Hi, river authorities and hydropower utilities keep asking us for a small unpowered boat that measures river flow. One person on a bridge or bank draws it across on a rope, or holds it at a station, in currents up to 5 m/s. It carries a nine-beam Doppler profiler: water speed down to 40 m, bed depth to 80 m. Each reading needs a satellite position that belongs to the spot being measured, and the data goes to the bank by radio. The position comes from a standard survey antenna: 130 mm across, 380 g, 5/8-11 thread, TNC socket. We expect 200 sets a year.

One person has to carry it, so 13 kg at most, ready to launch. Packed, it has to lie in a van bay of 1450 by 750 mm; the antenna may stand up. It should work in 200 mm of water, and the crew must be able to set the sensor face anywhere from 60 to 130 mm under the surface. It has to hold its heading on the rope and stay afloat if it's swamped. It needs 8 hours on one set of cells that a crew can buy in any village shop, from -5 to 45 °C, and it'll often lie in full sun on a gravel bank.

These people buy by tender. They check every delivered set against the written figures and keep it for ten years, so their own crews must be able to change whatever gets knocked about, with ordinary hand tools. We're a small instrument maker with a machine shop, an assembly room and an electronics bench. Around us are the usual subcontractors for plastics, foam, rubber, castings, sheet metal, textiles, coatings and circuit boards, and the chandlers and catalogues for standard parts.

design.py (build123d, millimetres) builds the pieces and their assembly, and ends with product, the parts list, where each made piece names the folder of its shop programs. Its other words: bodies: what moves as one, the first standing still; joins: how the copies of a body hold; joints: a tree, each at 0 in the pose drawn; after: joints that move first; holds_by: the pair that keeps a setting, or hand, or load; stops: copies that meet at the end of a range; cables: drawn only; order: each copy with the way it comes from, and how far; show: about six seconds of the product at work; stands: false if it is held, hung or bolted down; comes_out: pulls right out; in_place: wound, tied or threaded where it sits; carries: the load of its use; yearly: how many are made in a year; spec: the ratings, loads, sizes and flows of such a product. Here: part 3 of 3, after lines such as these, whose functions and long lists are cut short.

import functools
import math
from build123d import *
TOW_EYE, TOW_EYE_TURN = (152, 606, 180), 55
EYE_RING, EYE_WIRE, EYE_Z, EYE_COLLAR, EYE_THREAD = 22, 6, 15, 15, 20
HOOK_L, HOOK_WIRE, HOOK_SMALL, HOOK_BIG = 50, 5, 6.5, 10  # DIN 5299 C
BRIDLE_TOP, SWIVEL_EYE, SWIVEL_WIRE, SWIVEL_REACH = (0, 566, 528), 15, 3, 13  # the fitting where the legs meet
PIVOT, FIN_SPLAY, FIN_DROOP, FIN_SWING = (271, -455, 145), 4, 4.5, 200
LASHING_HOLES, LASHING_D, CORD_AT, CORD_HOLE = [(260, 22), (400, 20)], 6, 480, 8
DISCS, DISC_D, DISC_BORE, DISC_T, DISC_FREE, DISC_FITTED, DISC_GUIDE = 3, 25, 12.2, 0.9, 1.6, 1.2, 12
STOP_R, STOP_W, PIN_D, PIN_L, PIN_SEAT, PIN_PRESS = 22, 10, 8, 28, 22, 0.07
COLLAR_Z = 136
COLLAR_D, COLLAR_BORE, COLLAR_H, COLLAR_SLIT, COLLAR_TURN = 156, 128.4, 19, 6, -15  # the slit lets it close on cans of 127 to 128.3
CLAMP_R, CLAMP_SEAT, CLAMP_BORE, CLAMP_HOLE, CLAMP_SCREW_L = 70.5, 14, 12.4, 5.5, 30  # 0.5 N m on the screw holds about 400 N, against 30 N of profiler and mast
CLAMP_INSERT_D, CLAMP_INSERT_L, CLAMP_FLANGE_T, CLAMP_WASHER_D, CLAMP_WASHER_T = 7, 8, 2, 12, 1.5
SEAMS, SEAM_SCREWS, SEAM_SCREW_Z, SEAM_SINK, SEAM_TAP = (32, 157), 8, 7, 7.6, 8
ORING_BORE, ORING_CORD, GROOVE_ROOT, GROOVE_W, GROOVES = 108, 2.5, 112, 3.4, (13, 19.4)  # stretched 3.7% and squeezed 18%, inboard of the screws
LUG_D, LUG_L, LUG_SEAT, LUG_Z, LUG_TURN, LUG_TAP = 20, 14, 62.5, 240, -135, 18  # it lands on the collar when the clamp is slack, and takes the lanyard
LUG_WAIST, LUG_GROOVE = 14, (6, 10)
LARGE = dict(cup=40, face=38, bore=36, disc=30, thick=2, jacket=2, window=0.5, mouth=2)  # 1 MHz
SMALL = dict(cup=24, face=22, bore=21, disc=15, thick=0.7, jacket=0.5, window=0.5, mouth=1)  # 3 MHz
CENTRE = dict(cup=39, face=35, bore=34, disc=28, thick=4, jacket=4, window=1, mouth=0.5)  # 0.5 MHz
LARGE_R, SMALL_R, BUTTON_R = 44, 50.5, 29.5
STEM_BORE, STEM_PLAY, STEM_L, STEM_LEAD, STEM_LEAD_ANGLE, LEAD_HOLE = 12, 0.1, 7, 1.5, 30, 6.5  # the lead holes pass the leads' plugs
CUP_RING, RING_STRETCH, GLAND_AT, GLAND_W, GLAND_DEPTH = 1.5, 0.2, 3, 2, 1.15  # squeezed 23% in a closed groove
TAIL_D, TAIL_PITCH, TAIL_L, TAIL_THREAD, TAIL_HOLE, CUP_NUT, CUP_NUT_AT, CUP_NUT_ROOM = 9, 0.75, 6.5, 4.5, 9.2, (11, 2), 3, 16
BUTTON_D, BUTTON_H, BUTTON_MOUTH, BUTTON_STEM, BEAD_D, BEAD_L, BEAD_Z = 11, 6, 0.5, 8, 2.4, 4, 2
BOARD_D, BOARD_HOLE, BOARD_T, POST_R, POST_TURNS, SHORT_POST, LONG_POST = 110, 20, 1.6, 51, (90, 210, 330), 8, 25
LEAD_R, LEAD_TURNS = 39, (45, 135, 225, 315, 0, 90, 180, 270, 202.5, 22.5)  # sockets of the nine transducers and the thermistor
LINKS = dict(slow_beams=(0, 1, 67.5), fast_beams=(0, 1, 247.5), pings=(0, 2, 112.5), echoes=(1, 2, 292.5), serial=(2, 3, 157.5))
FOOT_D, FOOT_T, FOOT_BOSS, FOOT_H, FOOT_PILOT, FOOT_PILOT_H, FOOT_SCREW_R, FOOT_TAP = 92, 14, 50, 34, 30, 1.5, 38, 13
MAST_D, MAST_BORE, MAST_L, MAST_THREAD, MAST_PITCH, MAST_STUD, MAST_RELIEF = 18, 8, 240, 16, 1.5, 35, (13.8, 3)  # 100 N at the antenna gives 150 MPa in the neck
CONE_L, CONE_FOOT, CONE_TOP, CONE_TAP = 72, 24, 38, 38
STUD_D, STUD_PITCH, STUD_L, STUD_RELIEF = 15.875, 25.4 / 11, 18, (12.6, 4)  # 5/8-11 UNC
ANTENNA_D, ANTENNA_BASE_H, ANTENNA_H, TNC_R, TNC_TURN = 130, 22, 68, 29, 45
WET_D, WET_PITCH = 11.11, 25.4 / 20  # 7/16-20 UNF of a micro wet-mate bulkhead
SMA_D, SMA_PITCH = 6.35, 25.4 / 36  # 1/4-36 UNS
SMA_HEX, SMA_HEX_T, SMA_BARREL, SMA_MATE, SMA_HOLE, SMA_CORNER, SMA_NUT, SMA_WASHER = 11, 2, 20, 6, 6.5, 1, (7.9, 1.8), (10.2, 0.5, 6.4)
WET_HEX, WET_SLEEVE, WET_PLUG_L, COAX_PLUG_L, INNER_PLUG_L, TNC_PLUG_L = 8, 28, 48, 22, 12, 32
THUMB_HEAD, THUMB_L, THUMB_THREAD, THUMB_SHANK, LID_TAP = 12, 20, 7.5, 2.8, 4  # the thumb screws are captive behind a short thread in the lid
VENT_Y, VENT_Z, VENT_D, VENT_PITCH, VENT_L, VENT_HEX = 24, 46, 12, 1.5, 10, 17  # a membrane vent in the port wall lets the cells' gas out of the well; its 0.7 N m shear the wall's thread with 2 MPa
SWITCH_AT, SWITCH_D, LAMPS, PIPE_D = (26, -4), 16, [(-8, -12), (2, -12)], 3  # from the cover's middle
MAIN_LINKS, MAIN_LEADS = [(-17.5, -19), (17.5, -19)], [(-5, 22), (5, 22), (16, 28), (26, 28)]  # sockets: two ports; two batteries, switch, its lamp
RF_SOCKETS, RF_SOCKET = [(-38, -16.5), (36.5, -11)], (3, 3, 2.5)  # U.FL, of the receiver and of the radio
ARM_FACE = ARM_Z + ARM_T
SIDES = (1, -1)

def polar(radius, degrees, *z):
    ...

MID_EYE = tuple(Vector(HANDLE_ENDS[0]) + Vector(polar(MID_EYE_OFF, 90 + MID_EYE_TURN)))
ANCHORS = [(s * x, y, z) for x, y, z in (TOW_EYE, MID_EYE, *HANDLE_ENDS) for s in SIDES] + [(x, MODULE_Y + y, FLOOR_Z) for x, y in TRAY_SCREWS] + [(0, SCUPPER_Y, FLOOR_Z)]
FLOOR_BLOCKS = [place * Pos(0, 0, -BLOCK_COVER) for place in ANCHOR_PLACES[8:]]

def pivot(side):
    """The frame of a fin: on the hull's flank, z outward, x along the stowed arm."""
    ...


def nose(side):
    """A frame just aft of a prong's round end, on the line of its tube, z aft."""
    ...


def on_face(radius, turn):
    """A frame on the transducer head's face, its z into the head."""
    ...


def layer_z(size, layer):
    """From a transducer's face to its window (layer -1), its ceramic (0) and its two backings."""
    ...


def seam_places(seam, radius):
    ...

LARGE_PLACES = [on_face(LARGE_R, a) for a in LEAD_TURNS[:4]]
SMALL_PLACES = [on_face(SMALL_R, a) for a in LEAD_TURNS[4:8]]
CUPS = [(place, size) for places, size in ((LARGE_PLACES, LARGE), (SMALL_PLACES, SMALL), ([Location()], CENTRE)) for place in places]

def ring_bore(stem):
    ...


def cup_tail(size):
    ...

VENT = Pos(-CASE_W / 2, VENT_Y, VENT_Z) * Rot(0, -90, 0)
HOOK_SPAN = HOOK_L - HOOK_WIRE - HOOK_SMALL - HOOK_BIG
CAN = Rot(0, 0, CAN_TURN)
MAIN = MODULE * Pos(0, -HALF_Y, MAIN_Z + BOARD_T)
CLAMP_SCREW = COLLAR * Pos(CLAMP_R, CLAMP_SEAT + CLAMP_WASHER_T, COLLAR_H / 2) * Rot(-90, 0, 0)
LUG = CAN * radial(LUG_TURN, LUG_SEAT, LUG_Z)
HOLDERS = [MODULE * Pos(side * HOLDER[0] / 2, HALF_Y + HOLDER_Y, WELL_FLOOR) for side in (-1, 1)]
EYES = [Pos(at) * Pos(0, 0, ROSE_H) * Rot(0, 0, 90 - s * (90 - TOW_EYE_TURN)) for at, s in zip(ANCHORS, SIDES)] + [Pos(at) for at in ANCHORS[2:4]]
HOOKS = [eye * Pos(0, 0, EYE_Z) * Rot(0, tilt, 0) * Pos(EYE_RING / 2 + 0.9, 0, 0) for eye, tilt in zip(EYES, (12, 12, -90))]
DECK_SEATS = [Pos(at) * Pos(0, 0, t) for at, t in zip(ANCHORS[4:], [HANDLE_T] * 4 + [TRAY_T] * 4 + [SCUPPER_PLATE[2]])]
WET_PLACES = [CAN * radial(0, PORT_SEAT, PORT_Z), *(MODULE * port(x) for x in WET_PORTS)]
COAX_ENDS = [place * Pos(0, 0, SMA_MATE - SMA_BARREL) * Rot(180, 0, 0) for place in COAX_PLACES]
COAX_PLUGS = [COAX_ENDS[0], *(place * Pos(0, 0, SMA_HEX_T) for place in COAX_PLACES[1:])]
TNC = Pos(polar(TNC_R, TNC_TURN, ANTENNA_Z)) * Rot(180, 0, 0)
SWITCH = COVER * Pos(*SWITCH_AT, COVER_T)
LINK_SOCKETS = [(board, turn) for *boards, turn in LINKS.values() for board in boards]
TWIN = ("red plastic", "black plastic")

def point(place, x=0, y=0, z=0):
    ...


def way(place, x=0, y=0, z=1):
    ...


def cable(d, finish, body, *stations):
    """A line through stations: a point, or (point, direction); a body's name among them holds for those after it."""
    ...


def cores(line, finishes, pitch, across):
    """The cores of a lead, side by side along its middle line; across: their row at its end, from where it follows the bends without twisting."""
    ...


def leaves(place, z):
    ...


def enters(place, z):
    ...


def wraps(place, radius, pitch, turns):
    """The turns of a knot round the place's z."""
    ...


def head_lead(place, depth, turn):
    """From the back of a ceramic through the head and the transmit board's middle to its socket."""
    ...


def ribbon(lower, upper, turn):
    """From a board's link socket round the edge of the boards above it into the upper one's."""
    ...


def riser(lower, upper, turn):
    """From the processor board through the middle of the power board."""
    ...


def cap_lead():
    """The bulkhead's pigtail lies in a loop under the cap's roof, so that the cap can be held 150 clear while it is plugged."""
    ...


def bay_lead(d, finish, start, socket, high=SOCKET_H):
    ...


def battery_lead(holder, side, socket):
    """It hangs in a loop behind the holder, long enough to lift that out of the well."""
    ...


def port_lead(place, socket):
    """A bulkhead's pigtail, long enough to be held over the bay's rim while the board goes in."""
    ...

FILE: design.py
def antenna_lead(plug, socket):
    """From a feed-through's inner plug, in a slack loop over the board, to its socket."""
    (x, y), start = socket, plug.position.X
    side = math.copysign(1, x)
    loop = [((start + side, -8, 10), (0, 1, -0.2)), (((start + x) / 2, 5, 7), (side, 0, 0)), ((x, y + 6, 9), (0, -1, 0))]
    return bay_lead(1.2, "black rubber", [leaves(plug, INNER_PLUG_L), *[(point(MAIN, *at), along) for at, along in loop]], socket, RF_SOCKET[2])


def switch_lead(dx, x, y):
    """It lies in a loop across the bay, so that the cover can be laid beside the case."""
    row = 12 + dx
    loop = [((SWITCH_AT[0] + dx - 8, row, 12), (-1, 0, 0)), ((-10, row, 12), (-1, 0, 0)), ((-15, row, 17), (0, 0, 1)), ((-10, row, 22), (1, 0, 0)), ((x - 10, row + 2, 22), (1, 0.3, 0)), ((x, y - 6, 20), (0, 1, 0))]
    return cores(bay_lead(1, None, [enters(SWITCH * Pos(dx, 2), -17), *[(point(MAIN, *at), along) for at, along in loop]], (x, y)), TWIN, 1.2, (1, 0, 0))


def bridle_leg(side, eye, hook):
    """From the swivel down to a tow eye, through it, and with its tail round to the snap hook."""
    x, y, z = TOW_EYE
    knee, knot = Vector(side * 34, y - 26, 370), Vector(side * (x - 16), y + 10, z + 46)
    slant = [round(v, 3) for v in (knot - knee).normalized()]
    return cable(7, "black fabric", "hull", point(Pos(BRIDLE_TOP), side, 0, -SWIVEL_REACH - SWIVEL_EYE / 2), (side * 27, y - 29, 394), (list(knee), slant), (list(knot), slant), (point(eye, z=EYE_Z + 4), way(eye, 0, -side, 0)),
                 point(eye, 22, -side * 24, EYE_Z - 8), point(hook, HOOK_SPAN, -side * (HOOK_BIG + 2)))


def deck_cord(side, eyes, dx):
    """One of the two strands that lie along the foredeck between a tow eye and a mid eye."""
    x = side * MID_EYE[0] + dx
    return cable(5, "#1f7f8c fabric", "hull", point(eyes[1], dx, 2, EYE_Z - 5), (x, 200, 139), (x, 340, 143), (x + side * 2, 460, 154), (x + side * 2, 555, 173), point(eyes[0], -6, -side * 4, EYE_Z + dx / 2 - 2))


def stow_cord(side, body):
    """The white cord that is knotted through the tip of a fin arm."""
    fin, face = pivot(side), ARM_FACE
    path = [(0, 0, face - 8), (0, 0, face + 3), (-6, 12, face + 7), (-14, 6, face + 5), (-14, -18, face + 4), (-10, -40, face + 3), (-2, -20, face + 5), (14, -2, face + 5), (34, 8, face + 4), (48, 17, face - 3)]
    return cable(6, "white fabric", body, *[point(fin, CORD_AT + x, side * y, z) for x, y, z in path])

# Supply: two holders of eight AA cells, 12 V, each with a resettable fuse in its lead, joined by diodes; 1 A fuse and lit switch on the module board; about 4.5 W in all, so 8 h takes 36 of their 39 Wh.
# A cut-off behind the switch drops the load at 1 V a cell and stays off below 1.25, so that a spent or reversed cell is not driven on until it gasses.
# Switching on overrides it for about a second, so that part-used and NiMH cells start too.
# A step-up converter holds the profiler's rail at 12.7 V as the cells run down; the profiler takes 12 to 18 V.
# Module, 3.3 V at 0.2 A from a step-down converter: radio, satellite receiver, RS-232 driver, two lamps. Each antenna has its coaxial lead; the receiver feeds its own through it.
# Profiler, 12 V at up to 0.25 A and two RS-232 lines by the wet-mate cable: the power board makes 3.3 V and passes both rails down the serial ribbon to the processor board,
# which has compass and tilt sensor. The pings ribbon takes 12 V and six gate signals to the transmit board and brings the thermistor back.
# The transmit board has a tuned push-pull stage for each frequency, fed from 3000 uF; each ceramic has a twin lead. Two beam ribbons take the nine echoes to the receive board,
# which has its own linear 3.3 V and five tuned channels: the four slanted beams of one frequency at once, and the vertical beam. The echoes ribbon takes them to five converters.
# A ping puts 11 W into each 1 MHz beam, 2.4 W at 3 MHz and 5 W at 0.5 MHz. Gain rises with range over 80 dB, and each echo is mixed down to 125 kHz and sampled at 500 kS/s.
# At 1 MHz, 214 dB re 1 uPa on a backscatter of -60 dB leaves a 1 m cell about 9 dB over the noise at 40 m; at 0.5 MHz the bed's echo from 80 m is about 48 dB over it.
SENSORS = [(place, layer_z(size, 1)) for place, size in CUPS] + [(on_face(BUTTON_R, 0), BEAD_Z + BEAD_L)]
KNOT, HITCH = Pos(point(HOOKS[2], HOOK_SPAN + HOOK_BIG + 2)), Pos(BRIDLE_TOP) * Pos(0, 0, SWIVEL_REACH + 3) * Rot(0, 8, 0)
cables = [
    cable(7, "black rubber", "profiler", leaves(WET_PLACES[0], WET_HEX + WET_PLUG_L), "hull", (-170, -125, 230), (-238, -140, 196), (-272, -104, 146), (-280, -10, 130), (-272, 70, 134), (-215, 100, 143), (-120, 84, 142), (-48, 80, 143), enters(WET_PLACES[1], WET_HEX + WET_PLUG_L)),
    cable(4, "black rubber", "profiler", leaves(TNC, TNC_PLUG_L), (36, 36, 490), (20, 34, 410), (-18, 20, 355), (-72, 14, 296), "hull", (-98, 42, 215), (-70, 92, 165), enters(COAX_PLUGS[1], COAX_PLUG_L)),
    cable(4, "black rubber", "profiler", leaves(COAX_PLUGS[0], COAX_PLUG_L), (-50, -6, 345), (-92, -34, 285), "hull", (-150, -52, 220), (-160, -24, 160), (-128, 40, 134), (-75, 100, 116), (-10, 92, 114), (32, 102, 128), enters(COAX_PLUGS[2], COAX_PLUG_L)),
    *[core for (place, depth), turn in zip(SENSORS, LEAD_TURNS) for core in head_lead(place, depth, turn)],
    *[core for name, link in LINKS.items() for core in (riser if name == "serial" else ribbon)(*link)],
    *cap_lead(),
    *[core for place, socket in zip(WET_PLACES[1:], MAIN_LINKS) for core in port_lead(place, socket)],
    *[antenna_lead(plug, socket) for plug, socket in zip(COAX_ENDS[1:], RF_SOCKETS)],
    *[core for holder, side, socket in zip(HOLDERS, (-1, 1), MAIN_LEADS) for core in battery_lead(holder, side, socket)],
    *[core for dx, socket in zip((-3, 3), MAIN_LEADS[2:]) for core in switch_lead(dx, *socket)],
    *[bridle_leg(*ends) for ends in zip(SIDES, EYES, HOOKS)],
    cable(5, "#cfc6b4 fabric", "tether", point(HITCH), point(HITCH, z=70), (28, BRIDLE_TOP[1] + 4, 820)),  # tow line, cut off short of the bridge
    cable(5, "#e4ddd0 fabric", "tether", *wraps(HITCH * Pos(0, 0, 9), 6, 10, 4), point(HITCH, 22, 16, 52), point(HITCH, 42, 30, 22)),
    cable(7, "#2f9a62 fabric", "hull", point(KNOT), point(KNOT, 0, 14, 110), "tether", point(KNOT, 4, 120, 615)),  # safety line, cut off short of the bridge
    cable(8, "#2f9a62 fabric", "hull", *wraps(KNOT * Pos(0, 0, 6), 13, 9, 3.75), point(KNOT, 7, 8, 60), point(KNOT, 7, 12, 95)),
    cable(16, "white fabric", "hull", point(KNOT, 8, 22, 96), point(KNOT, -14, 0, 108)),
    *[deck_cord(side, EYES[k::2], dx) for k, side in enumerate(SIDES) for dx in (-4, 4)],
    cable(5, "black fabric", "hull", point(EYES[2], -7, 2, EYE_Z), (150, 230, 146), (142, 480, 170), (136, 592, 196), (116, 592, 194), (104, 556, 184), (150, 548, 178)),  # the bridle's spare end
    cable(3, "black fabric", "profiler", (point(LUG, 0, LUG_WAIST / 2 + 1.5, sum(LUG_GROOVE) / 2), (-0.6, 0, -0.8)),
          "hull", (-40, 112, 186), (-88, 166, 156), (-136, 160, 152), (-154, 102, 156), point(EYES[3], 0, 0, EYE_Z + 4)),  # the profiler's lanyard, with slack for the can's whole lift
    stow_cord(1, "starboard fin"),
    stow_cord(-1, "port fin"),
]


def copies(name, first, last):
    return [f"{name}-{k}" for k in range(first, last + 1)]


def made(name, material, finish, **more):
    return {name: {"folder": name.lower().replace(" ", "_"), "material": material, "finish": finish, **more}}


def bought(name, what, material, finish, grams, *threads, **more):
    return {name: {"bought": what, "material": material, "finish": finish, "grams": grams, **({"threads": list(threads)} if threads else {}), **more}}


def standard(name, what):
    return {name: {"bought": what, "material": "stainless steel 316", "finish": "stainless steel"}}


def thread(male, d, pitch, z0, z1, at=(0, 0)):
    return {"male": male, "d": d, "pitch": round(pitch, 3), "from": [*at, z0], "to": [*at, z1]}


def put(names, source=(0, 0, 1), travel=40):
    return {"put": [names] if isinstance(names, str) else list(names), "from": list(source), "travel": travel}


def group(name, first, *steps):
    return {"group": name, "steps": [{"put": [first]}, *steps]}


ACETAL, ALLOY, WHITE, BLACK, GREEN, BELOW, AFT = "acetal (POM)", "aluminium 6061-T6", "#f4f3ef plastic", "#1c1d21 plastic", "#7fd23c plastic", (0, 0, -1), (0, -1, 0)
TRANSDUCERS = [(kind, k + 1, CAN * place) for kind, places in (("Large", LARGE_PLACES), ("Small", SMALL_PLACES), ("Centre", [Location()])) for k, place in enumerate(places)]
BOARDS = ["Transmit board-1", "Receive board-1", "Processor board-1", "Power board-1"]
SOLDERED = {name: [f"Link socket-{k + 1}" for k, (on, _) in enumerate(LINK_SOCKETS) if on == board] for board, name in enumerate(BOARDS)}
SOLDERED["Transmit board-1"] += copies("Lead socket", 1, 10)
SOLDERED["Power board-1"] += ["Pigtail socket-1"]
SOLDERED["Module board-1"] = [*copies("Lead socket", 11, 14), *copies("Pigtail socket", 2, 3), *copies("Antenna socket", 1, 2), "Radio-1", "Satellite receiver-1"]
FINS = list(zip(("starboard fin", "port fin"), SIDES, (1, 2)))
AXLES = {1: "Fin axle-1", 2: "Port fin axle-1"}
BLOCKS = {f"Deck block-{k}": [f"Deck anchor-{n}" for n in anchors] for k, anchors in enumerate(((1,), (2,), (3, 5), (4, 6), (7,), (8,)), 1)}
BLOCKS |= {f"Floor block-{k + 1}": [f"Deck anchor-{k + 9}"] for k in range(len(FLOOR_BLOCKS))}
PLUGS = copies("Bow plug", 1, 2) + copies("Block plug", 1, 4)
DEEPEST = COLLAR_Z + COLLAR_H - LUG_Z + LUG_D / 2  # the stop lug comes down on the collar, with the plug 6 above it


def layers(kind, k):
    """What goes into a transducer's cup, in order."""
    return [f"{kind} backing-{2 * k}", f"{kind} backing-{2 * k - 1}", f"{kind} jacket-{k}", f"{kind} ceramic-{k}", f"{kind} window-{k}"]


def bonds(kind, k):
    cup, (rear, front, jacket, ceramic, window) = f"{kind} cup-{k}", layers(kind, k)
    return [(rear, cup), (front, rear), (ceramic, front), (jacket, front), (window, ceramic), (f"{kind} potting-{k}", cup)]


def poured(name):
    return {"put": [name], "in_place": "poured"}


def seam_steps(k):
    return [put(f"Seam screw-{k * SEAM_SCREWS + n + 1}", way(CAN * place), 15) for n, place in enumerate(seam_places(SEAMS[k], 0))]


product = {
    "name": "Tethered hydrographic survey board with nine-beam Doppler profiler",
    "yearly": 200,
    "pieces": {
        **made("Hull", "foam", "#45454d plastic"),
        **made("Bottom skin", "PP", GREEN),
        **made("Stern cap", "rubber EPDM", GREEN),
        **made("Deck anchor", ALLOY, "aluminium"),
        **made("Deck block", "ABS", BLACK),
        **made("Floor block", "ABS", BLACK),
        **{name: entry for piece in ("Block plug", "Bow plug", "Tube bung", "Nose bung") for name, entry in made(piece, "foam", "#45454d plastic").items()},
        **made("Eye rose", ALLOY, "#b5505c paint"),
        **made("Handle", "fabric", "black fabric"),
        **made("Scupper plate", "PP", "#45454d plastic"),
        **made("Module tray", "aluminium 5052-H32", "aluminium"),
        **made("Fin axle", ALLOY, "black anodised aluminium"),
        **made("Port fin axle", ALLOY, "black anodised aluminium"),
        **made("Prong tube", ALLOY, "aluminium"),
        **made("Pivot block", ACETAL, BLACK),
        **made("Friction washer", "stainless steel 316", "stainless steel"),
        **made("Pivot dome", ALLOY, "#f4f3ef paint"),
        **made("Fin arm", ALLOY, "#f4f3ef paint"),
        **made("Fin blade", "PP", "#1b1e2b plastic"),
        **made("Well sleeve", "ASA", WHITE),
        **made("Collar", ACETAL, WHITE),
        **made("Clamp insert", "brass C360", "brass"),
        **made("Transducer head", ACETAL, WHITE),
        **made("Housing tube", ACETAL, WHITE),
        **made("Connector cap", ACETAL, WHITE),
        **made("Stop lug", ACETAL, WHITE),
        **{name: entry for kind, face, size, mhz in (("Large", BLACK, LARGE, 1), ("Small", "#e8d820 plastic", SMALL, 3), ("Centre", "#e8d820 plastic", CENTRE, 0.5)) for name, entry in {
            **made(f"{kind} cup", ALLOY, "black anodised aluminium", threads=[thread(True, TAIL_D, TAIL_PITCH, cup_tail(size)[-1][1] - TAIL_THREAD, cup_tail(size)[-1][1])]),
            **made(f"{kind} window", "ABS", BLACK),
            **bought(f"{kind} potting", "two-part acoustic urethane, 80 Shore A, cast under vacuum", "polyurethane", face, round(0.0034 * size["bore"] ** 2, 1)),
            **made(f"{kind} jacket", "cork", "cork"),
            **made(f"{kind} backing", "cork", "cork"),
            **bought(f"{kind} ceramic", f"piezo disc {size['disc']} x {size['thick']}, {mhz} MHz, with twin lead", "ceramic", "silver", round(0.006 * size["disc"] ** 2 * size["thick"], 1)),
        }.items()},
        **made("Temperature button", "phosphor bronze", "bronze"),
        **{name: entry for board in (*BOARDS, "Module board-1") for name, entry in made(board[:-2], "FR4", "green plastic").items()},
        **made("Mast foot", ACETAL, WHITE, threads=[thread(False, MAST_THREAD, MAST_PITCH, -FOOT_PILOT_H, FOOT_H)]),
        **made("Mast", ALLOY, "black paint", threads=[thread(True, MAST_THREAD, MAST_PITCH, -MAST_STUD, -MAST_RELIEF[1]), thread(True, MAST_THREAD, MAST_PITCH, MAST_L + MAST_RELIEF[1], MAST_L + MAST_STUD)]),
        **made("Mast cone", ACETAL, BLACK, threads=[thread(False, MAST_THREAD, MAST_PITCH, 0, CONE_TAP), thread(True, STUD_D, STUD_PITCH, CONE_L + STUD_RELIEF[1], CONE_L + STUD_L)]),
        **made("Whip bracket", ACETAL, BLACK),
        **made("Module case", "ASA", WHITE),
        **made("Bay cover", "ASA", WHITE),
        **made("Battery lid", "ASA", WHITE),
        **made("Bay seal", "foam", "black rubber"),
        **made("Well seal", "foam", "black rubber"),
        **made("Lid pad", "foam", "black rubber"),
        **made("Light pipe", "acrylic", "clear"),
        # Eye bolts, deck and dome screws (5 N m), pivot screws (16 N m), cup nuts (0.3 N m) and the screws on plastic, of scupper plate and lug (0.8 N m) and of the blades (0.1 N m), go in with medium thread locker, which the joins don't list
        **standard("Deck washer", "ISO7089 M6"),
        **standard("Deck screw", "ISO7380 M6x16"),
        **standard("Dome washer", "ISO7089 M6"),
        **standard("Dome screw", "ISO7380 M6x25"),
        **standard("Arm washer", "ISO7089 M8"),
        **standard("Pivot screw", "ISO7380 M8x25"),
        **standard("Blade washer", "ISO7089 M3"),
        **standard("Blade screw", "ISO7380 M3x8"),
        **standard("Board screw", "ISO7380 M3x6"),
        **standard("Cover screw", "ISO7380 M3x16"),
        **standard("Seam screw", "ISO10642 M3x12"),
        **standard("Clamp screw", f"ISO4762 M5x{CLAMP_SCREW_L}"),
        **standard("Lug screw", "ISO7380 M6x30"),
        **standard("Stop pin", f"ISO2338 {PIN_D}x{PIN_L}"),
        "Insert": {"bought": "INSERT M4x8"},
        "Cell": {"bought": "CELL AA"},
        "O-ring": {"bought": f"ORING {ORING_BORE}x{ORING_CORD}", "material": "rubber NBR"},
        **{f"{kind} O-ring": {"bought": f"ORING {ring_bore(stem)}x{CUP_RING}", "material": "rubber NBR"} for kind, stem in (("Large", STEM_BORE), ("Small", STEM_BORE), ("Centre", STEM_BORE), ("Button", BUTTON_STEM))},
        **bought("Lead potting", "two-part urethane potting compound", "polyurethane", BLACK, 1),
        **bought("Disc spring", f"disc spring DIN 2093 B, {DISC_D} x {DISC_BORE} x {DISC_T}, free height {DISC_FREE}, stainless 1.4310", "stainless spring steel 301", "stainless steel", 2.6),
        **bought("Clamp washer", f"plain washer M5, 5.3 x {CLAMP_WASHER_D} x {CLAMP_WASHER_T}, stainless A4", "stainless steel 316", "stainless steel", 1.1),
        **bought("Cup nut", "thin panel nut M9x0.75, hexagon 11, 2 thick, brass", "brass", "brass", 0.7, thread(False, TAIL_D, TAIL_PITCH, 0, CUP_NUT[1])),
        **bought("Coax nut", "thin panel nut 1/4-36, hexagon 7.9, 1.8 thick, brass", "brass", "nickel", 0.39, thread(False, SMA_D, SMA_PITCH, 0, SMA_NUT[1])),
        **bought("Coax washer", "toothed lock washer 1/4 inch, inside teeth, phosphor bronze", "phosphor bronze", "nickel", 0.2),
        **bought("Inner plug", "SMA crimp plug on 1.13 mm coaxial lead, 50 ohm", "brass", "gold", 2.5, thread(False, SMA_D, SMA_PITCH, 0, SMA_MATE)),
        **bought("Well vent", "screw-in membrane vent M12x1.5, ePTFE, with face seal, IP68", "stainless steel 316", "stainless steel", 12, thread(True, VENT_D, VENT_PITCH, 0, -VENT_L)),
        **bought("Pivot washer", "large washer ISO7093 M6, 18 x 1.6, stainless A4", "stainless steel 316", "stainless steel", 2.8),
        **bought("Foot screw", "knurled thumb screw M5 x 25, with collar, nylon", "PA6", WHITE, 2.6, thread(True, 5, 0.8, 0, -25)),
        **bought("Thumb screw", f"captive knurled thumb screw M4 x {THUMB_L}, slotted barrel head {THUMB_HEAD} x {THUMB_HEAD}", "stainless steel 303", "stainless steel", 11, thread(True, 4, 0.7, THUMB_THREAD - THUMB_L, -THUMB_L)),
        **bought("Bracket screw", "knurled thumb screw M4 x 20, with collar, nylon", "PA6", BLACK, 1.4, thread(True, 4, 0.7, 0, -20)),
        **bought("Eye bolt", "marine eye bolt M6 x 20, eye 16, stainless A4, 150 kg", "stainless steel 316", "stainless steel", 21, thread(True, 6, 1, -EYE_THREAD, 0)),
        **bought("Snap hook", "snap hook DIN 5299 C 50 x 5, stainless A4, 100 kg", "stainless steel 316", "stainless steel", 13.3),
        **bought("Snap gate", "snap hook DIN 5299 C 50 x 5, stainless A4, 100 kg", "stainless steel 316", "stainless steel", 3.7),
        **bought("Swivel barrel", "rope swivel, eye and eye, 44 x 3, stainless A4, 100 kg", "stainless steel 316", "stainless steel", 6),
        **bought("Swivel eye", "rope swivel, eye and eye, 44 x 3, stainless A4, 100 kg", "stainless steel 316", "stainless steel", 3.7),
        **bought("Band clamp", "worm-drive hose clip DIN 3017 140-160 x 12, stainless W5", "stainless steel 316", "stainless steel", 48),
        **bought("Short standoff", f"male-female hexagon standoff M3 x {SHORT_POST} + 6, 5.5 across flats, brass", "brass", "brass", 1.8, thread(True, 3, 0.5, -0.75, -6), thread(False, 3, 0.5, SHORT_POST, SHORT_POST - 6)),
        **bought("Long standoff", f"male-female hexagon standoff M3 x {LONG_POST} + 6, 5.5 across flats, brass", "brass", "brass", 5.6, thread(True, 3, 0.5, -0.75, -6), thread(False, 3, 0.5, LONG_POST, LONG_POST - 6)),
        **bought("Lead socket", "JST PH board socket with plug, 2 ways, 2 A", "PA6", "white plastic", 0.3),
        **bought("Link socket", "JST PH board socket with plug, 10 ways, 2 A", "PA6", "white plastic", 1.2),
        **bought("Pigtail socket", "JST SH board socket with plug, 8 ways, 1 A", "PA6", "white plastic", 0.3),
        **bought("Antenna socket", "U.FL coaxial board socket with plug, 50 ohm", "brass", "gold", 0.1),
        **bought("Thermistor", "NTC thermistor 10k, 0.1 C, epoxy bead with twin lead", "epoxy", "black plastic", 0.1),
        **bought("Desiccant", "silica gel sachet 5 g, self-adhesive", "card", "white plastic", 5),
        **bought("Wet-mate bulkhead", "micro wet-mate bulkhead connector, 8 pins, 7/16-20, with face seal, 5 A", "brass", "black rubber", 30, thread(True, WET_D, WET_PITCH, 0, -13), thread(True, 15.5, 1.5, WET_HEX, WET_HEX + 10)),
        **bought("Wet-mate plug", "micro wet-mate cable plug, 8 pins, with locking sleeve, 5 A", ACETAL, BLACK, 16, thread(False, 15.5, 1.5, 0, 10.5)),
        **bought("Dummy plug", "micro wet-mate dummy plug, with locking sleeve", ACETAL, BLACK, 11, thread(False, 15.5, 1.5, 0, 10.5)),
        **bought("Coax bulkhead", "SMA bulkhead feed-through, long barrel, sealed, 50 ohm", "brass", "nickel", 7, thread(True, SMA_D, SMA_PITCH, 0, -SMA_BARREL), thread(True, SMA_D, SMA_PITCH, SMA_HEX_T, SMA_HEX_T + SMA_MATE)),
        **bought("Coax plug", "SMA cable plug with boot, 50 ohm", "brass", BLACK, 4, thread(False, SMA_D, SMA_PITCH, 0, SMA_MATE)),
        **bought("Antenna plug", "TNC cable plug with boot, 50 ohm", "brass", BLACK, 14, thread(False, WET_D, 25.4 / 28, 0, 9)),
        **bought("Whip antenna", "whip antenna 2.4 GHz, 2 dBi, SMA", "ABS", BLACK, 16, thread(False, SMA_D, SMA_PITCH, 0, SMA_MATE)),
        **bought("Antenna base", "GNSS survey antenna 130 mm, 5/8-11, TNC", "aluminium", "black paint", 270, thread(False, STUD_D, STUD_PITCH, 0, STUD_L + 2), thread(True, WET_D, 25.4 / 28, 0, -9, polar(TNC_R, TNC_TURN))),
        **bought("Antenna dome", "GNSS survey antenna 130 mm, 5/8-11, TNC", "ASA", WHITE, 110),
        **bought("Switch body", "sealed push button switch 16 mm, latching, 3 A, lit 12 V", "stainless steel 316", "stainless steel", 12, thread(True, SWITCH_D, 1, 0, -10)),
        **bought("Switch button", "sealed push button switch 16 mm, latching, 3 A, lit 12 V", "stainless steel 316", "stainless steel", 2),
        **bought("Radio", "serial radio module 2.4 GHz, 22 dBm, 3.3 V, 0.4 W", "FR4", "nickel", 3),
        **bought("Satellite receiver", "GNSS receiver module NEO-M8N, 10 Hz, 3.3 V, 0.1 W", "FR4", "nickel", 1.6),
        **bought("Cell holder", "battery holder 8 x AA, back to back, spring contacts, leads, 12 V, with resettable fuse 1.1 A", "PP", BLACK, 24),
        **bought("Aft strap", "hook-and-loop cinch strap 22 x 400", "fabric", "black fabric", 7),
        **bought("Fore strap", "hook-and-loop cinch strap 22 x 450", "fabric", "black fabric", 8),
    },
    "bodies": {
        "tether": ["Swivel eye-1"],
        "hull": [
            *[f"{name}-1" for name in ("Hull", "Bottom skin", "Scupper plate", "Module tray", "Well sleeve", "Collar", "Band clamp", "Module case", "Bay cover", "Bay seal", "Switch body", "Module board",
                                       "Battery lid", "Well seal", "Lid pad", "Lead potting", "Well vent", "Clamp insert", "Clamp washer", "Dummy plug", "Aft strap", "Fore strap", "Swivel barrel")],
            *[f"{name}-{k}" for name in ("Stern cap", "Eye rose", "Handle", "Pivot block", "Stop pin", "Prong tube", "Tube bung", "Nose bung", "Light pipe", "Insert", "Thumb screw", "Cell holder", "Inner plug") for k in (1, 2)],
            *BLOCKS, *PLUGS,
            *[f"{name}-{k}" for name in ("Wet-mate bulkhead", "Coax bulkhead", "Coax washer", "Coax nut", "Coax plug") for k in (2, 3)],
            *copies("Deck anchor", 1, len(ANCHORS)), *copies("Deck washer", 1, len(DECK_SEATS)), *copies("Deck screw", 1, len(DECK_SEATS)), *copies("Eye bolt", 1, 4), *copies("Snap hook", 1, 3), *copies("Snap gate", 1, 3),
            *SOLDERED["Module board-1"], *copies("Short standoff", 7, 10), *copies("Board screw", 7, 10), *copies("Cover screw", 1, 4), *copies("Cell", 1, 16), "Wet-mate plug-2",
        ],
        "profiler": [
            "Transducer head-1", "Housing tube-1", "Connector cap-1", "Stop lug-1", "Lug screw-1", *copies("O-ring", 1, 4), *copies("Seam screw", 1, 2 * SEAM_SCREWS), "Temperature button-1", "Button O-ring-1", "Thermistor-1", "Desiccant-1",
            *[name for kind, k, _ in TRANSDUCERS for name in (f"{kind} cup-{k}", f"{kind} O-ring-{k}", f"{kind} potting-{k}", *layers(kind, k))],
            *BOARDS, *[name for board in BOARDS for name in SOLDERED[board]], *copies("Short standoff", 1, 6), *copies("Long standoff", 1, 6), *copies("Board screw", 1, 6),
            "Wet-mate bulkhead-1", "Wet-mate plug-1", "Mast foot-1", *copies("Foot screw", 1, 3), "Mast-1", "Mast cone-1", "Antenna base-1", "Antenna dome-1", "Antenna plug-1",
            "Whip bracket-1", "Bracket screw-1", "Coax bulkhead-1", "Coax washer-1", "Coax nut-1", "Coax plug-1", "Whip antenna-1", *copies("Cup nut", 1, len(CUPS)),
        ],
        **{name: [*[f"{piece}-{k}" for piece in ("Fin arm", "Fin blade", "Arm washer", "Pivot screw", "Friction washer", "Pivot washer", "Pivot dome", "Dome washer", "Dome screw")],
                  AXLES[k], *copies("Blade washer", 4 * k - 3, 4 * k), *copies("Blade screw", 4 * k - 3, 4 * k), *copies("Disc spring", DISCS * (k - 1) + 1, DISCS * k)] for name, _, k in FINS},
        "clamp screw": ["Clamp screw-1"],
        "button": ["Switch button-1"],
    },
    "joins": [
        ["Bottom skin-1", "Hull-1", "weld"],
        # The foam is flame treated or primed, and bonded with a two-part acrylic for polyolefins
        *[[name, "Hull-1", "glue"] for name in (*copies("Stern cap", 1, 2), *BLOCKS, *PLUGS, *copies("Prong tube", 1, 2), *copies("Nose bung", 1, 2), "Well sleeve-1")],
        *[[anchor, block, "glue"] for block, anchors in BLOCKS.items() for anchor in anchors],
        *[[f"Pivot block-{k}", "Hull-1", "press"] for k in AXLES],
        *[[f"Tube bung-{k}", f"Prong tube-{k}", "glue"] for k in AXLES],
        *[[f"Stop pin-{k}", f"Pivot block-{k}", "press"] for k in AXLES],
        *[[f"Snap hook-{k}", f"Eye bolt-{k}", "linked"] for k in (1, 2, 3)],
        ["Collar-1", "Well sleeve-1", "clamp"],  # the band draws the slit skirt shut on the neck
        ["Collar-1", "Well sleeve-1", "snap"],
        ["Band clamp-1", "Collar-1", "clamp"],
        ["Whip bracket-1", "Mast-1", "clamp"],
        *[[f"{kind} cup-{k}", "Transducer head-1", "press"] for kind, k, _ in TRANSDUCERS],
        *[[*pair, "glue"] for kind, k, _ in TRANSDUCERS for pair in bonds(kind, k)],
        ["Temperature button-1", "Transducer head-1", "press"],
        ["Thermistor-1", "Temperature button-1", "glue"],
        ["Desiccant-1", "Power board-1", "glue"],
        *[[name, board, "solder"] for board, names in SOLDERED.items() for name in names],
        *[[name, "Bay cover-1", "glue"] for name in copies("Light pipe", 1, 2)],
        *[[name, "Module case-1", "press"] for name in copies("Insert", 1, 2)],  # knurled and set hot
        ["Clamp insert-1", "Collar-1", "press"],
        ["Lid pad-1", "Battery lid-1", "glue"],
        *[[name, "Module case-1", "glue"] for name in ("Bay seal-1", "Well seal-1", "Lead potting-1")],
        *[[name, "Module case-1", "tie"] for name in ("Aft strap-1", "Fore strap-1")],  # cinched round tray and module and closed by hook and loop
    ],
    "joints": [
        {"name": "yaw", "type": "hinge", "on": "tether", "moves": "hull", "at": list(BRIDLE_TOP), "axis": [0, 0, 1], "holds_by": "load"},
        *[{"name": name, "type": "hinge", "on": "hull", "moves": name, "at": point(pivot(s)), "axis": way(pivot(s), z=s), "range": [0, FIN_SWING], "holds_by": [f"Friction washer-{k}", f"Pivot block-{k}"]} for name, s, k in FINS],
        {"name": "clamp", "type": "screw", "on": "hull", "moves": "clamp screw", "at": point(CLAMP_SCREW), "axis": way(CLAMP_SCREW), "pitch": 0.8, "range": [0, 38 * 360], "comes_out": True},
        # With the clamp slack the can also turns, to line its beams up with the bow; it is unplugged before it is drawn out
        {"name": "draft", "type": "slide", "on": "hull", "moves": "profiler", "at": [0, 0, COLLAR_Z], "axis": [0, 0, 1], "range": [DEEPEST, 160], "after": {"clamp": 360}, "comes_out": True, "holds_by": ["Collar-1", "Housing tube-1"]},
        {"name": "power", "type": "slide", "on": "hull", "moves": "button", "at": point(SWITCH), "axis": [0, 0, -1], "range": [0, 1.5]},
    ],
    "stops": [
        *[{"joint": name, "at": angle, "between": [f"Stop pin-{k}", AXLES[k]]} for name, _, k in FINS for angle in (0, FIN_SWING)],
        {"joint": "draft", "at": DEEPEST, "between": ["Stop lug-1", "Collar-1"]},
    ],
    "cables": cables,
    "order": [
        {"put": ["Hull-1"]},
        *[group(f"mount {k}", block, put(anchors, BELOW, 80)) for k, (block, anchors) in enumerate(BLOCKS.items(), 1)],
        *[put(f"@mount {k + 1}", BELOW, 140) for k in range(len(BLOCKS))],
        put(PLUGS, BELOW, 70),
        put("Well sleeve-1", BELOW, 90),
        put("Bottom skin-1", BELOW, 140),
        put([*copies("Eye rose", 1, 2), *copies("Handle", 1, 2), "Scupper plate-1", "Module tray-1"]),
        put(copies("Deck washer", 1, len(DECK_SEATS))),
        put([*copies("Deck screw", 1, len(DECK_SEATS)), *copies("Eye bolt", 1, 4)]),
        *[step for name, s, k in FINS for out, inward in [(way(pivot(s)), way(pivot(s), z=-1))] for step in (
            group(f"{name} block", f"Pivot block-{k}", put(f"Stop pin-{k}", out)),
            put(f"@{name} block", out, 80),
            group(f"{name} tube", f"Prong tube-{k}", put(f"Tube bung-{k}", way(nose(s)))),
            put(f"@{name} tube", way(nose(s)), 330),
            put(f"Nose bung-{k}", way(nose(s))),
            put(f"Stern cap-{k}", AFT, 50),
            group(name, f"Fin arm-{k}", put(f"Fin blade-{k}", inward), *[put(copies(piece, 4 * k - 3, 4 * k), inward) for piece in ("Blade washer", "Blade screw")],
                  put(AXLES[k], inward), put(f"Arm washer-{k}", out), put(f"Pivot screw-{k}", out)),
            put(f"@{name}", out, 90),
            *[put(piece, inward) for piece in (f"Friction washer-{k}", *copies("Disc spring", DISCS * (k - 1) + 1, DISCS * k), f"Pivot washer-{k}", f"Pivot dome-{k}", f"Dome washer-{k}", f"Dome screw-{k}")],
        )],
        put("Band clamp-1"),
        group("collar", "Collar-1", put("Clamp insert-1", way(CLAMP_SCREW, z=-1), 60), *[put(name, way(CLAMP_SCREW), 60) for name in ("Clamp washer-1", "Clamp screw-1")]),
        put("@collar"),
        *[group(board[:-2], board, put(names, travel=12)) for board, names in SOLDERED.items()],
        *[group(f"{kind} transducer {k}", f"{kind} cup-{k}", *[put(name, way(place, z=-1), 15) for name in layers(kind, k)], poured(f"{kind} potting-{k}"), put(f"{kind} O-ring-{k}", way(place), 8))
          for kind, k, place in TRANSDUCERS],
        group("thermometer", "Temperature button-1", put(["Thermistor-1", "Button O-ring-1"], way(CAN * on_face(BUTTON_R, 0)), 15)),
        group("cap", "Connector cap-1", put("Wet-mate bulkhead-1", way(WET_PLACES[0]), 50), put("Stop lug-1", way(LUG)), put("Lug screw-1", way(LUG))),
        group(
            "profiler", "Transducer head-1",
            *[put(f"@{kind} transducer {k}", way(place, z=-1), 25) for kind, k, place in TRANSDUCERS],
            *[put(f"Cup nut-{n}", way(place), 35) for n, (*_, place) in enumerate(TRANSDUCERS, 1)],
            put("@thermometer", way(CAN * on_face(BUTTON_R, 0), z=-1), 20),
            put(copies("O-ring", 1, 2)),
            put(copies("Short standoff", 1, 3)), put("@Transmit board"),
            put(copies("Long standoff", 1, 3)), put("@Receive board"),
            put(copies("Long standoff", 4, 6)), put("@Processor board"), put(copies("Board screw", 1, 3)),
            put("Housing tube-1", travel=110), *seam_steps(0),
            put(copies("O-ring", 3, 4)),
            put(copies("Short standoff", 4, 6)), put("@Power board"), put([*copies("Board screw", 4, 6), "Desiccant-1"]),
            put("@cap", travel=60), *seam_steps(1),
        ),
        put("@profiler", travel=170),
        put("Mast foot-1"), put(copies("Foot screw", 1, 3)), put("Mast-1"),
        put("Whip bracket-1", travel=150), put("Bracket screw-1", (0, 1, 0)), put("Coax bulkhead-1"), put("Coax washer-1", BELOW), put("Coax nut-1", BELOW), put("Whip antenna-1"),
        put("Mast cone-1"), put(["Antenna base-1", "Antenna dome-1"]),
        *[group(f"battery {k + 1}", f"Cell holder-{k + 1}", put(copies("Cell", 8 * k + 1, 8 * k + 4), (-1, 0, 0), 20), put(copies("Cell", 8 * k + 5, 8 * k + 8), (1, 0, 0), 20)) for k in (0, 1)],
        group("cover", "Bay cover-1", put(copies("Light pipe", 1, 2)), put(["Switch body-1", "Switch button-1"])),
        group("lid", "Battery lid-1", put("Lid pad-1", BELOW)),
        group(
            "module", "Module case-1",
            put([*copies("Insert", 1, 2), *copies("Short standoff", 7, 10)], travel=60),
            put(copies("Wet-mate bulkhead", 2, 3), AFT),
            put("Well vent-1", way(VENT)),
            put("@Module board", travel=60), put(copies("Board screw", 7, 10), travel=60),
            put(copies("Coax bulkhead", 2, 3), AFT),
            *[{"put": names, "path": [[0, 10, 0], [0, 0, 40]]} for names in (copies("Coax washer", 2, 3), copies("Coax nut", 2, 3), copies("Inner plug", 1, 2))],
            put("@battery 1", travel=70), put("@battery 2", travel=70), poured("Lead potting-1"),
            put(["Bay seal-1", "Well seal-1"]),
            put("@cover"), put(copies("Cover screw", 1, 4)),
            put("@lid"), put(copies("Thumb screw", 1, 2)),
        ),
        put("@module", travel=100),
        {"put": ["Aft strap-1", "Fore strap-1"], "in_place": "tied"},
        put(["Wet-mate plug-2", "Dummy plug-1", *copies("Coax plug", 2, 3)], AFT, 15),
        put("Wet-mate plug-1", way(WET_PLACES[0])),
        put(["Antenna plug-1", "Coax plug-1"], BELOW, 15),
        *[step for k, hook in enumerate(HOOKS, 1) for step in (
            {"put": [f"Snap hook-{k}"], "path": [way(hook, -7, 0, 0), way(hook, 0, -18, 0), [0, 0, 40]]},
            put(f"Snap gate-{k}", way(hook, -HOOK_BIG + HOOK_SMALL, HOOK_SPAN, 0), 8),  # the hook's own sprung gate snaps shut
        )],
        put(["Swivel barrel-1", "Swivel eye-1"]),
    ],
    "show": [
        {"move": {"starboard fin": FIN_SWING, "port fin": FIN_SWING}, "seconds": 2},
        {"move": {"clamp": 360}, "seconds": 0.5},
        {"move": {"draft": 50}, "seconds": 0.6},
        {"move": {"draft": 0}, "seconds": 0.6},
        {"move": {"clamp": 0, "power": 1.5}, "seconds": 0.5},
        {"light": True, "seconds": 0.3},
        {"move": {"yaw": 20}, "seconds": 1},
        {"move": {"yaw": -20}, "seconds": 1.5},
    ],
    "carries": [{"on": copies("Eye bolt", 1, 2), "newtons": 200, "way": [0, 0.8, 0.6]}],  # the tether's pull in a flow of 5 m/s, estimated
    "stands": False,  # it floats, held by its tether; at 11 kg it draws 25, level within a degree, with the profiler's face 74 under water, and rights itself from 10 degrees with about 16 N m
    "spec": {"grams": 10000, "size": [None, 1300, None], "volts": 12, "watts": 4.5, "run_hours": 8},
}
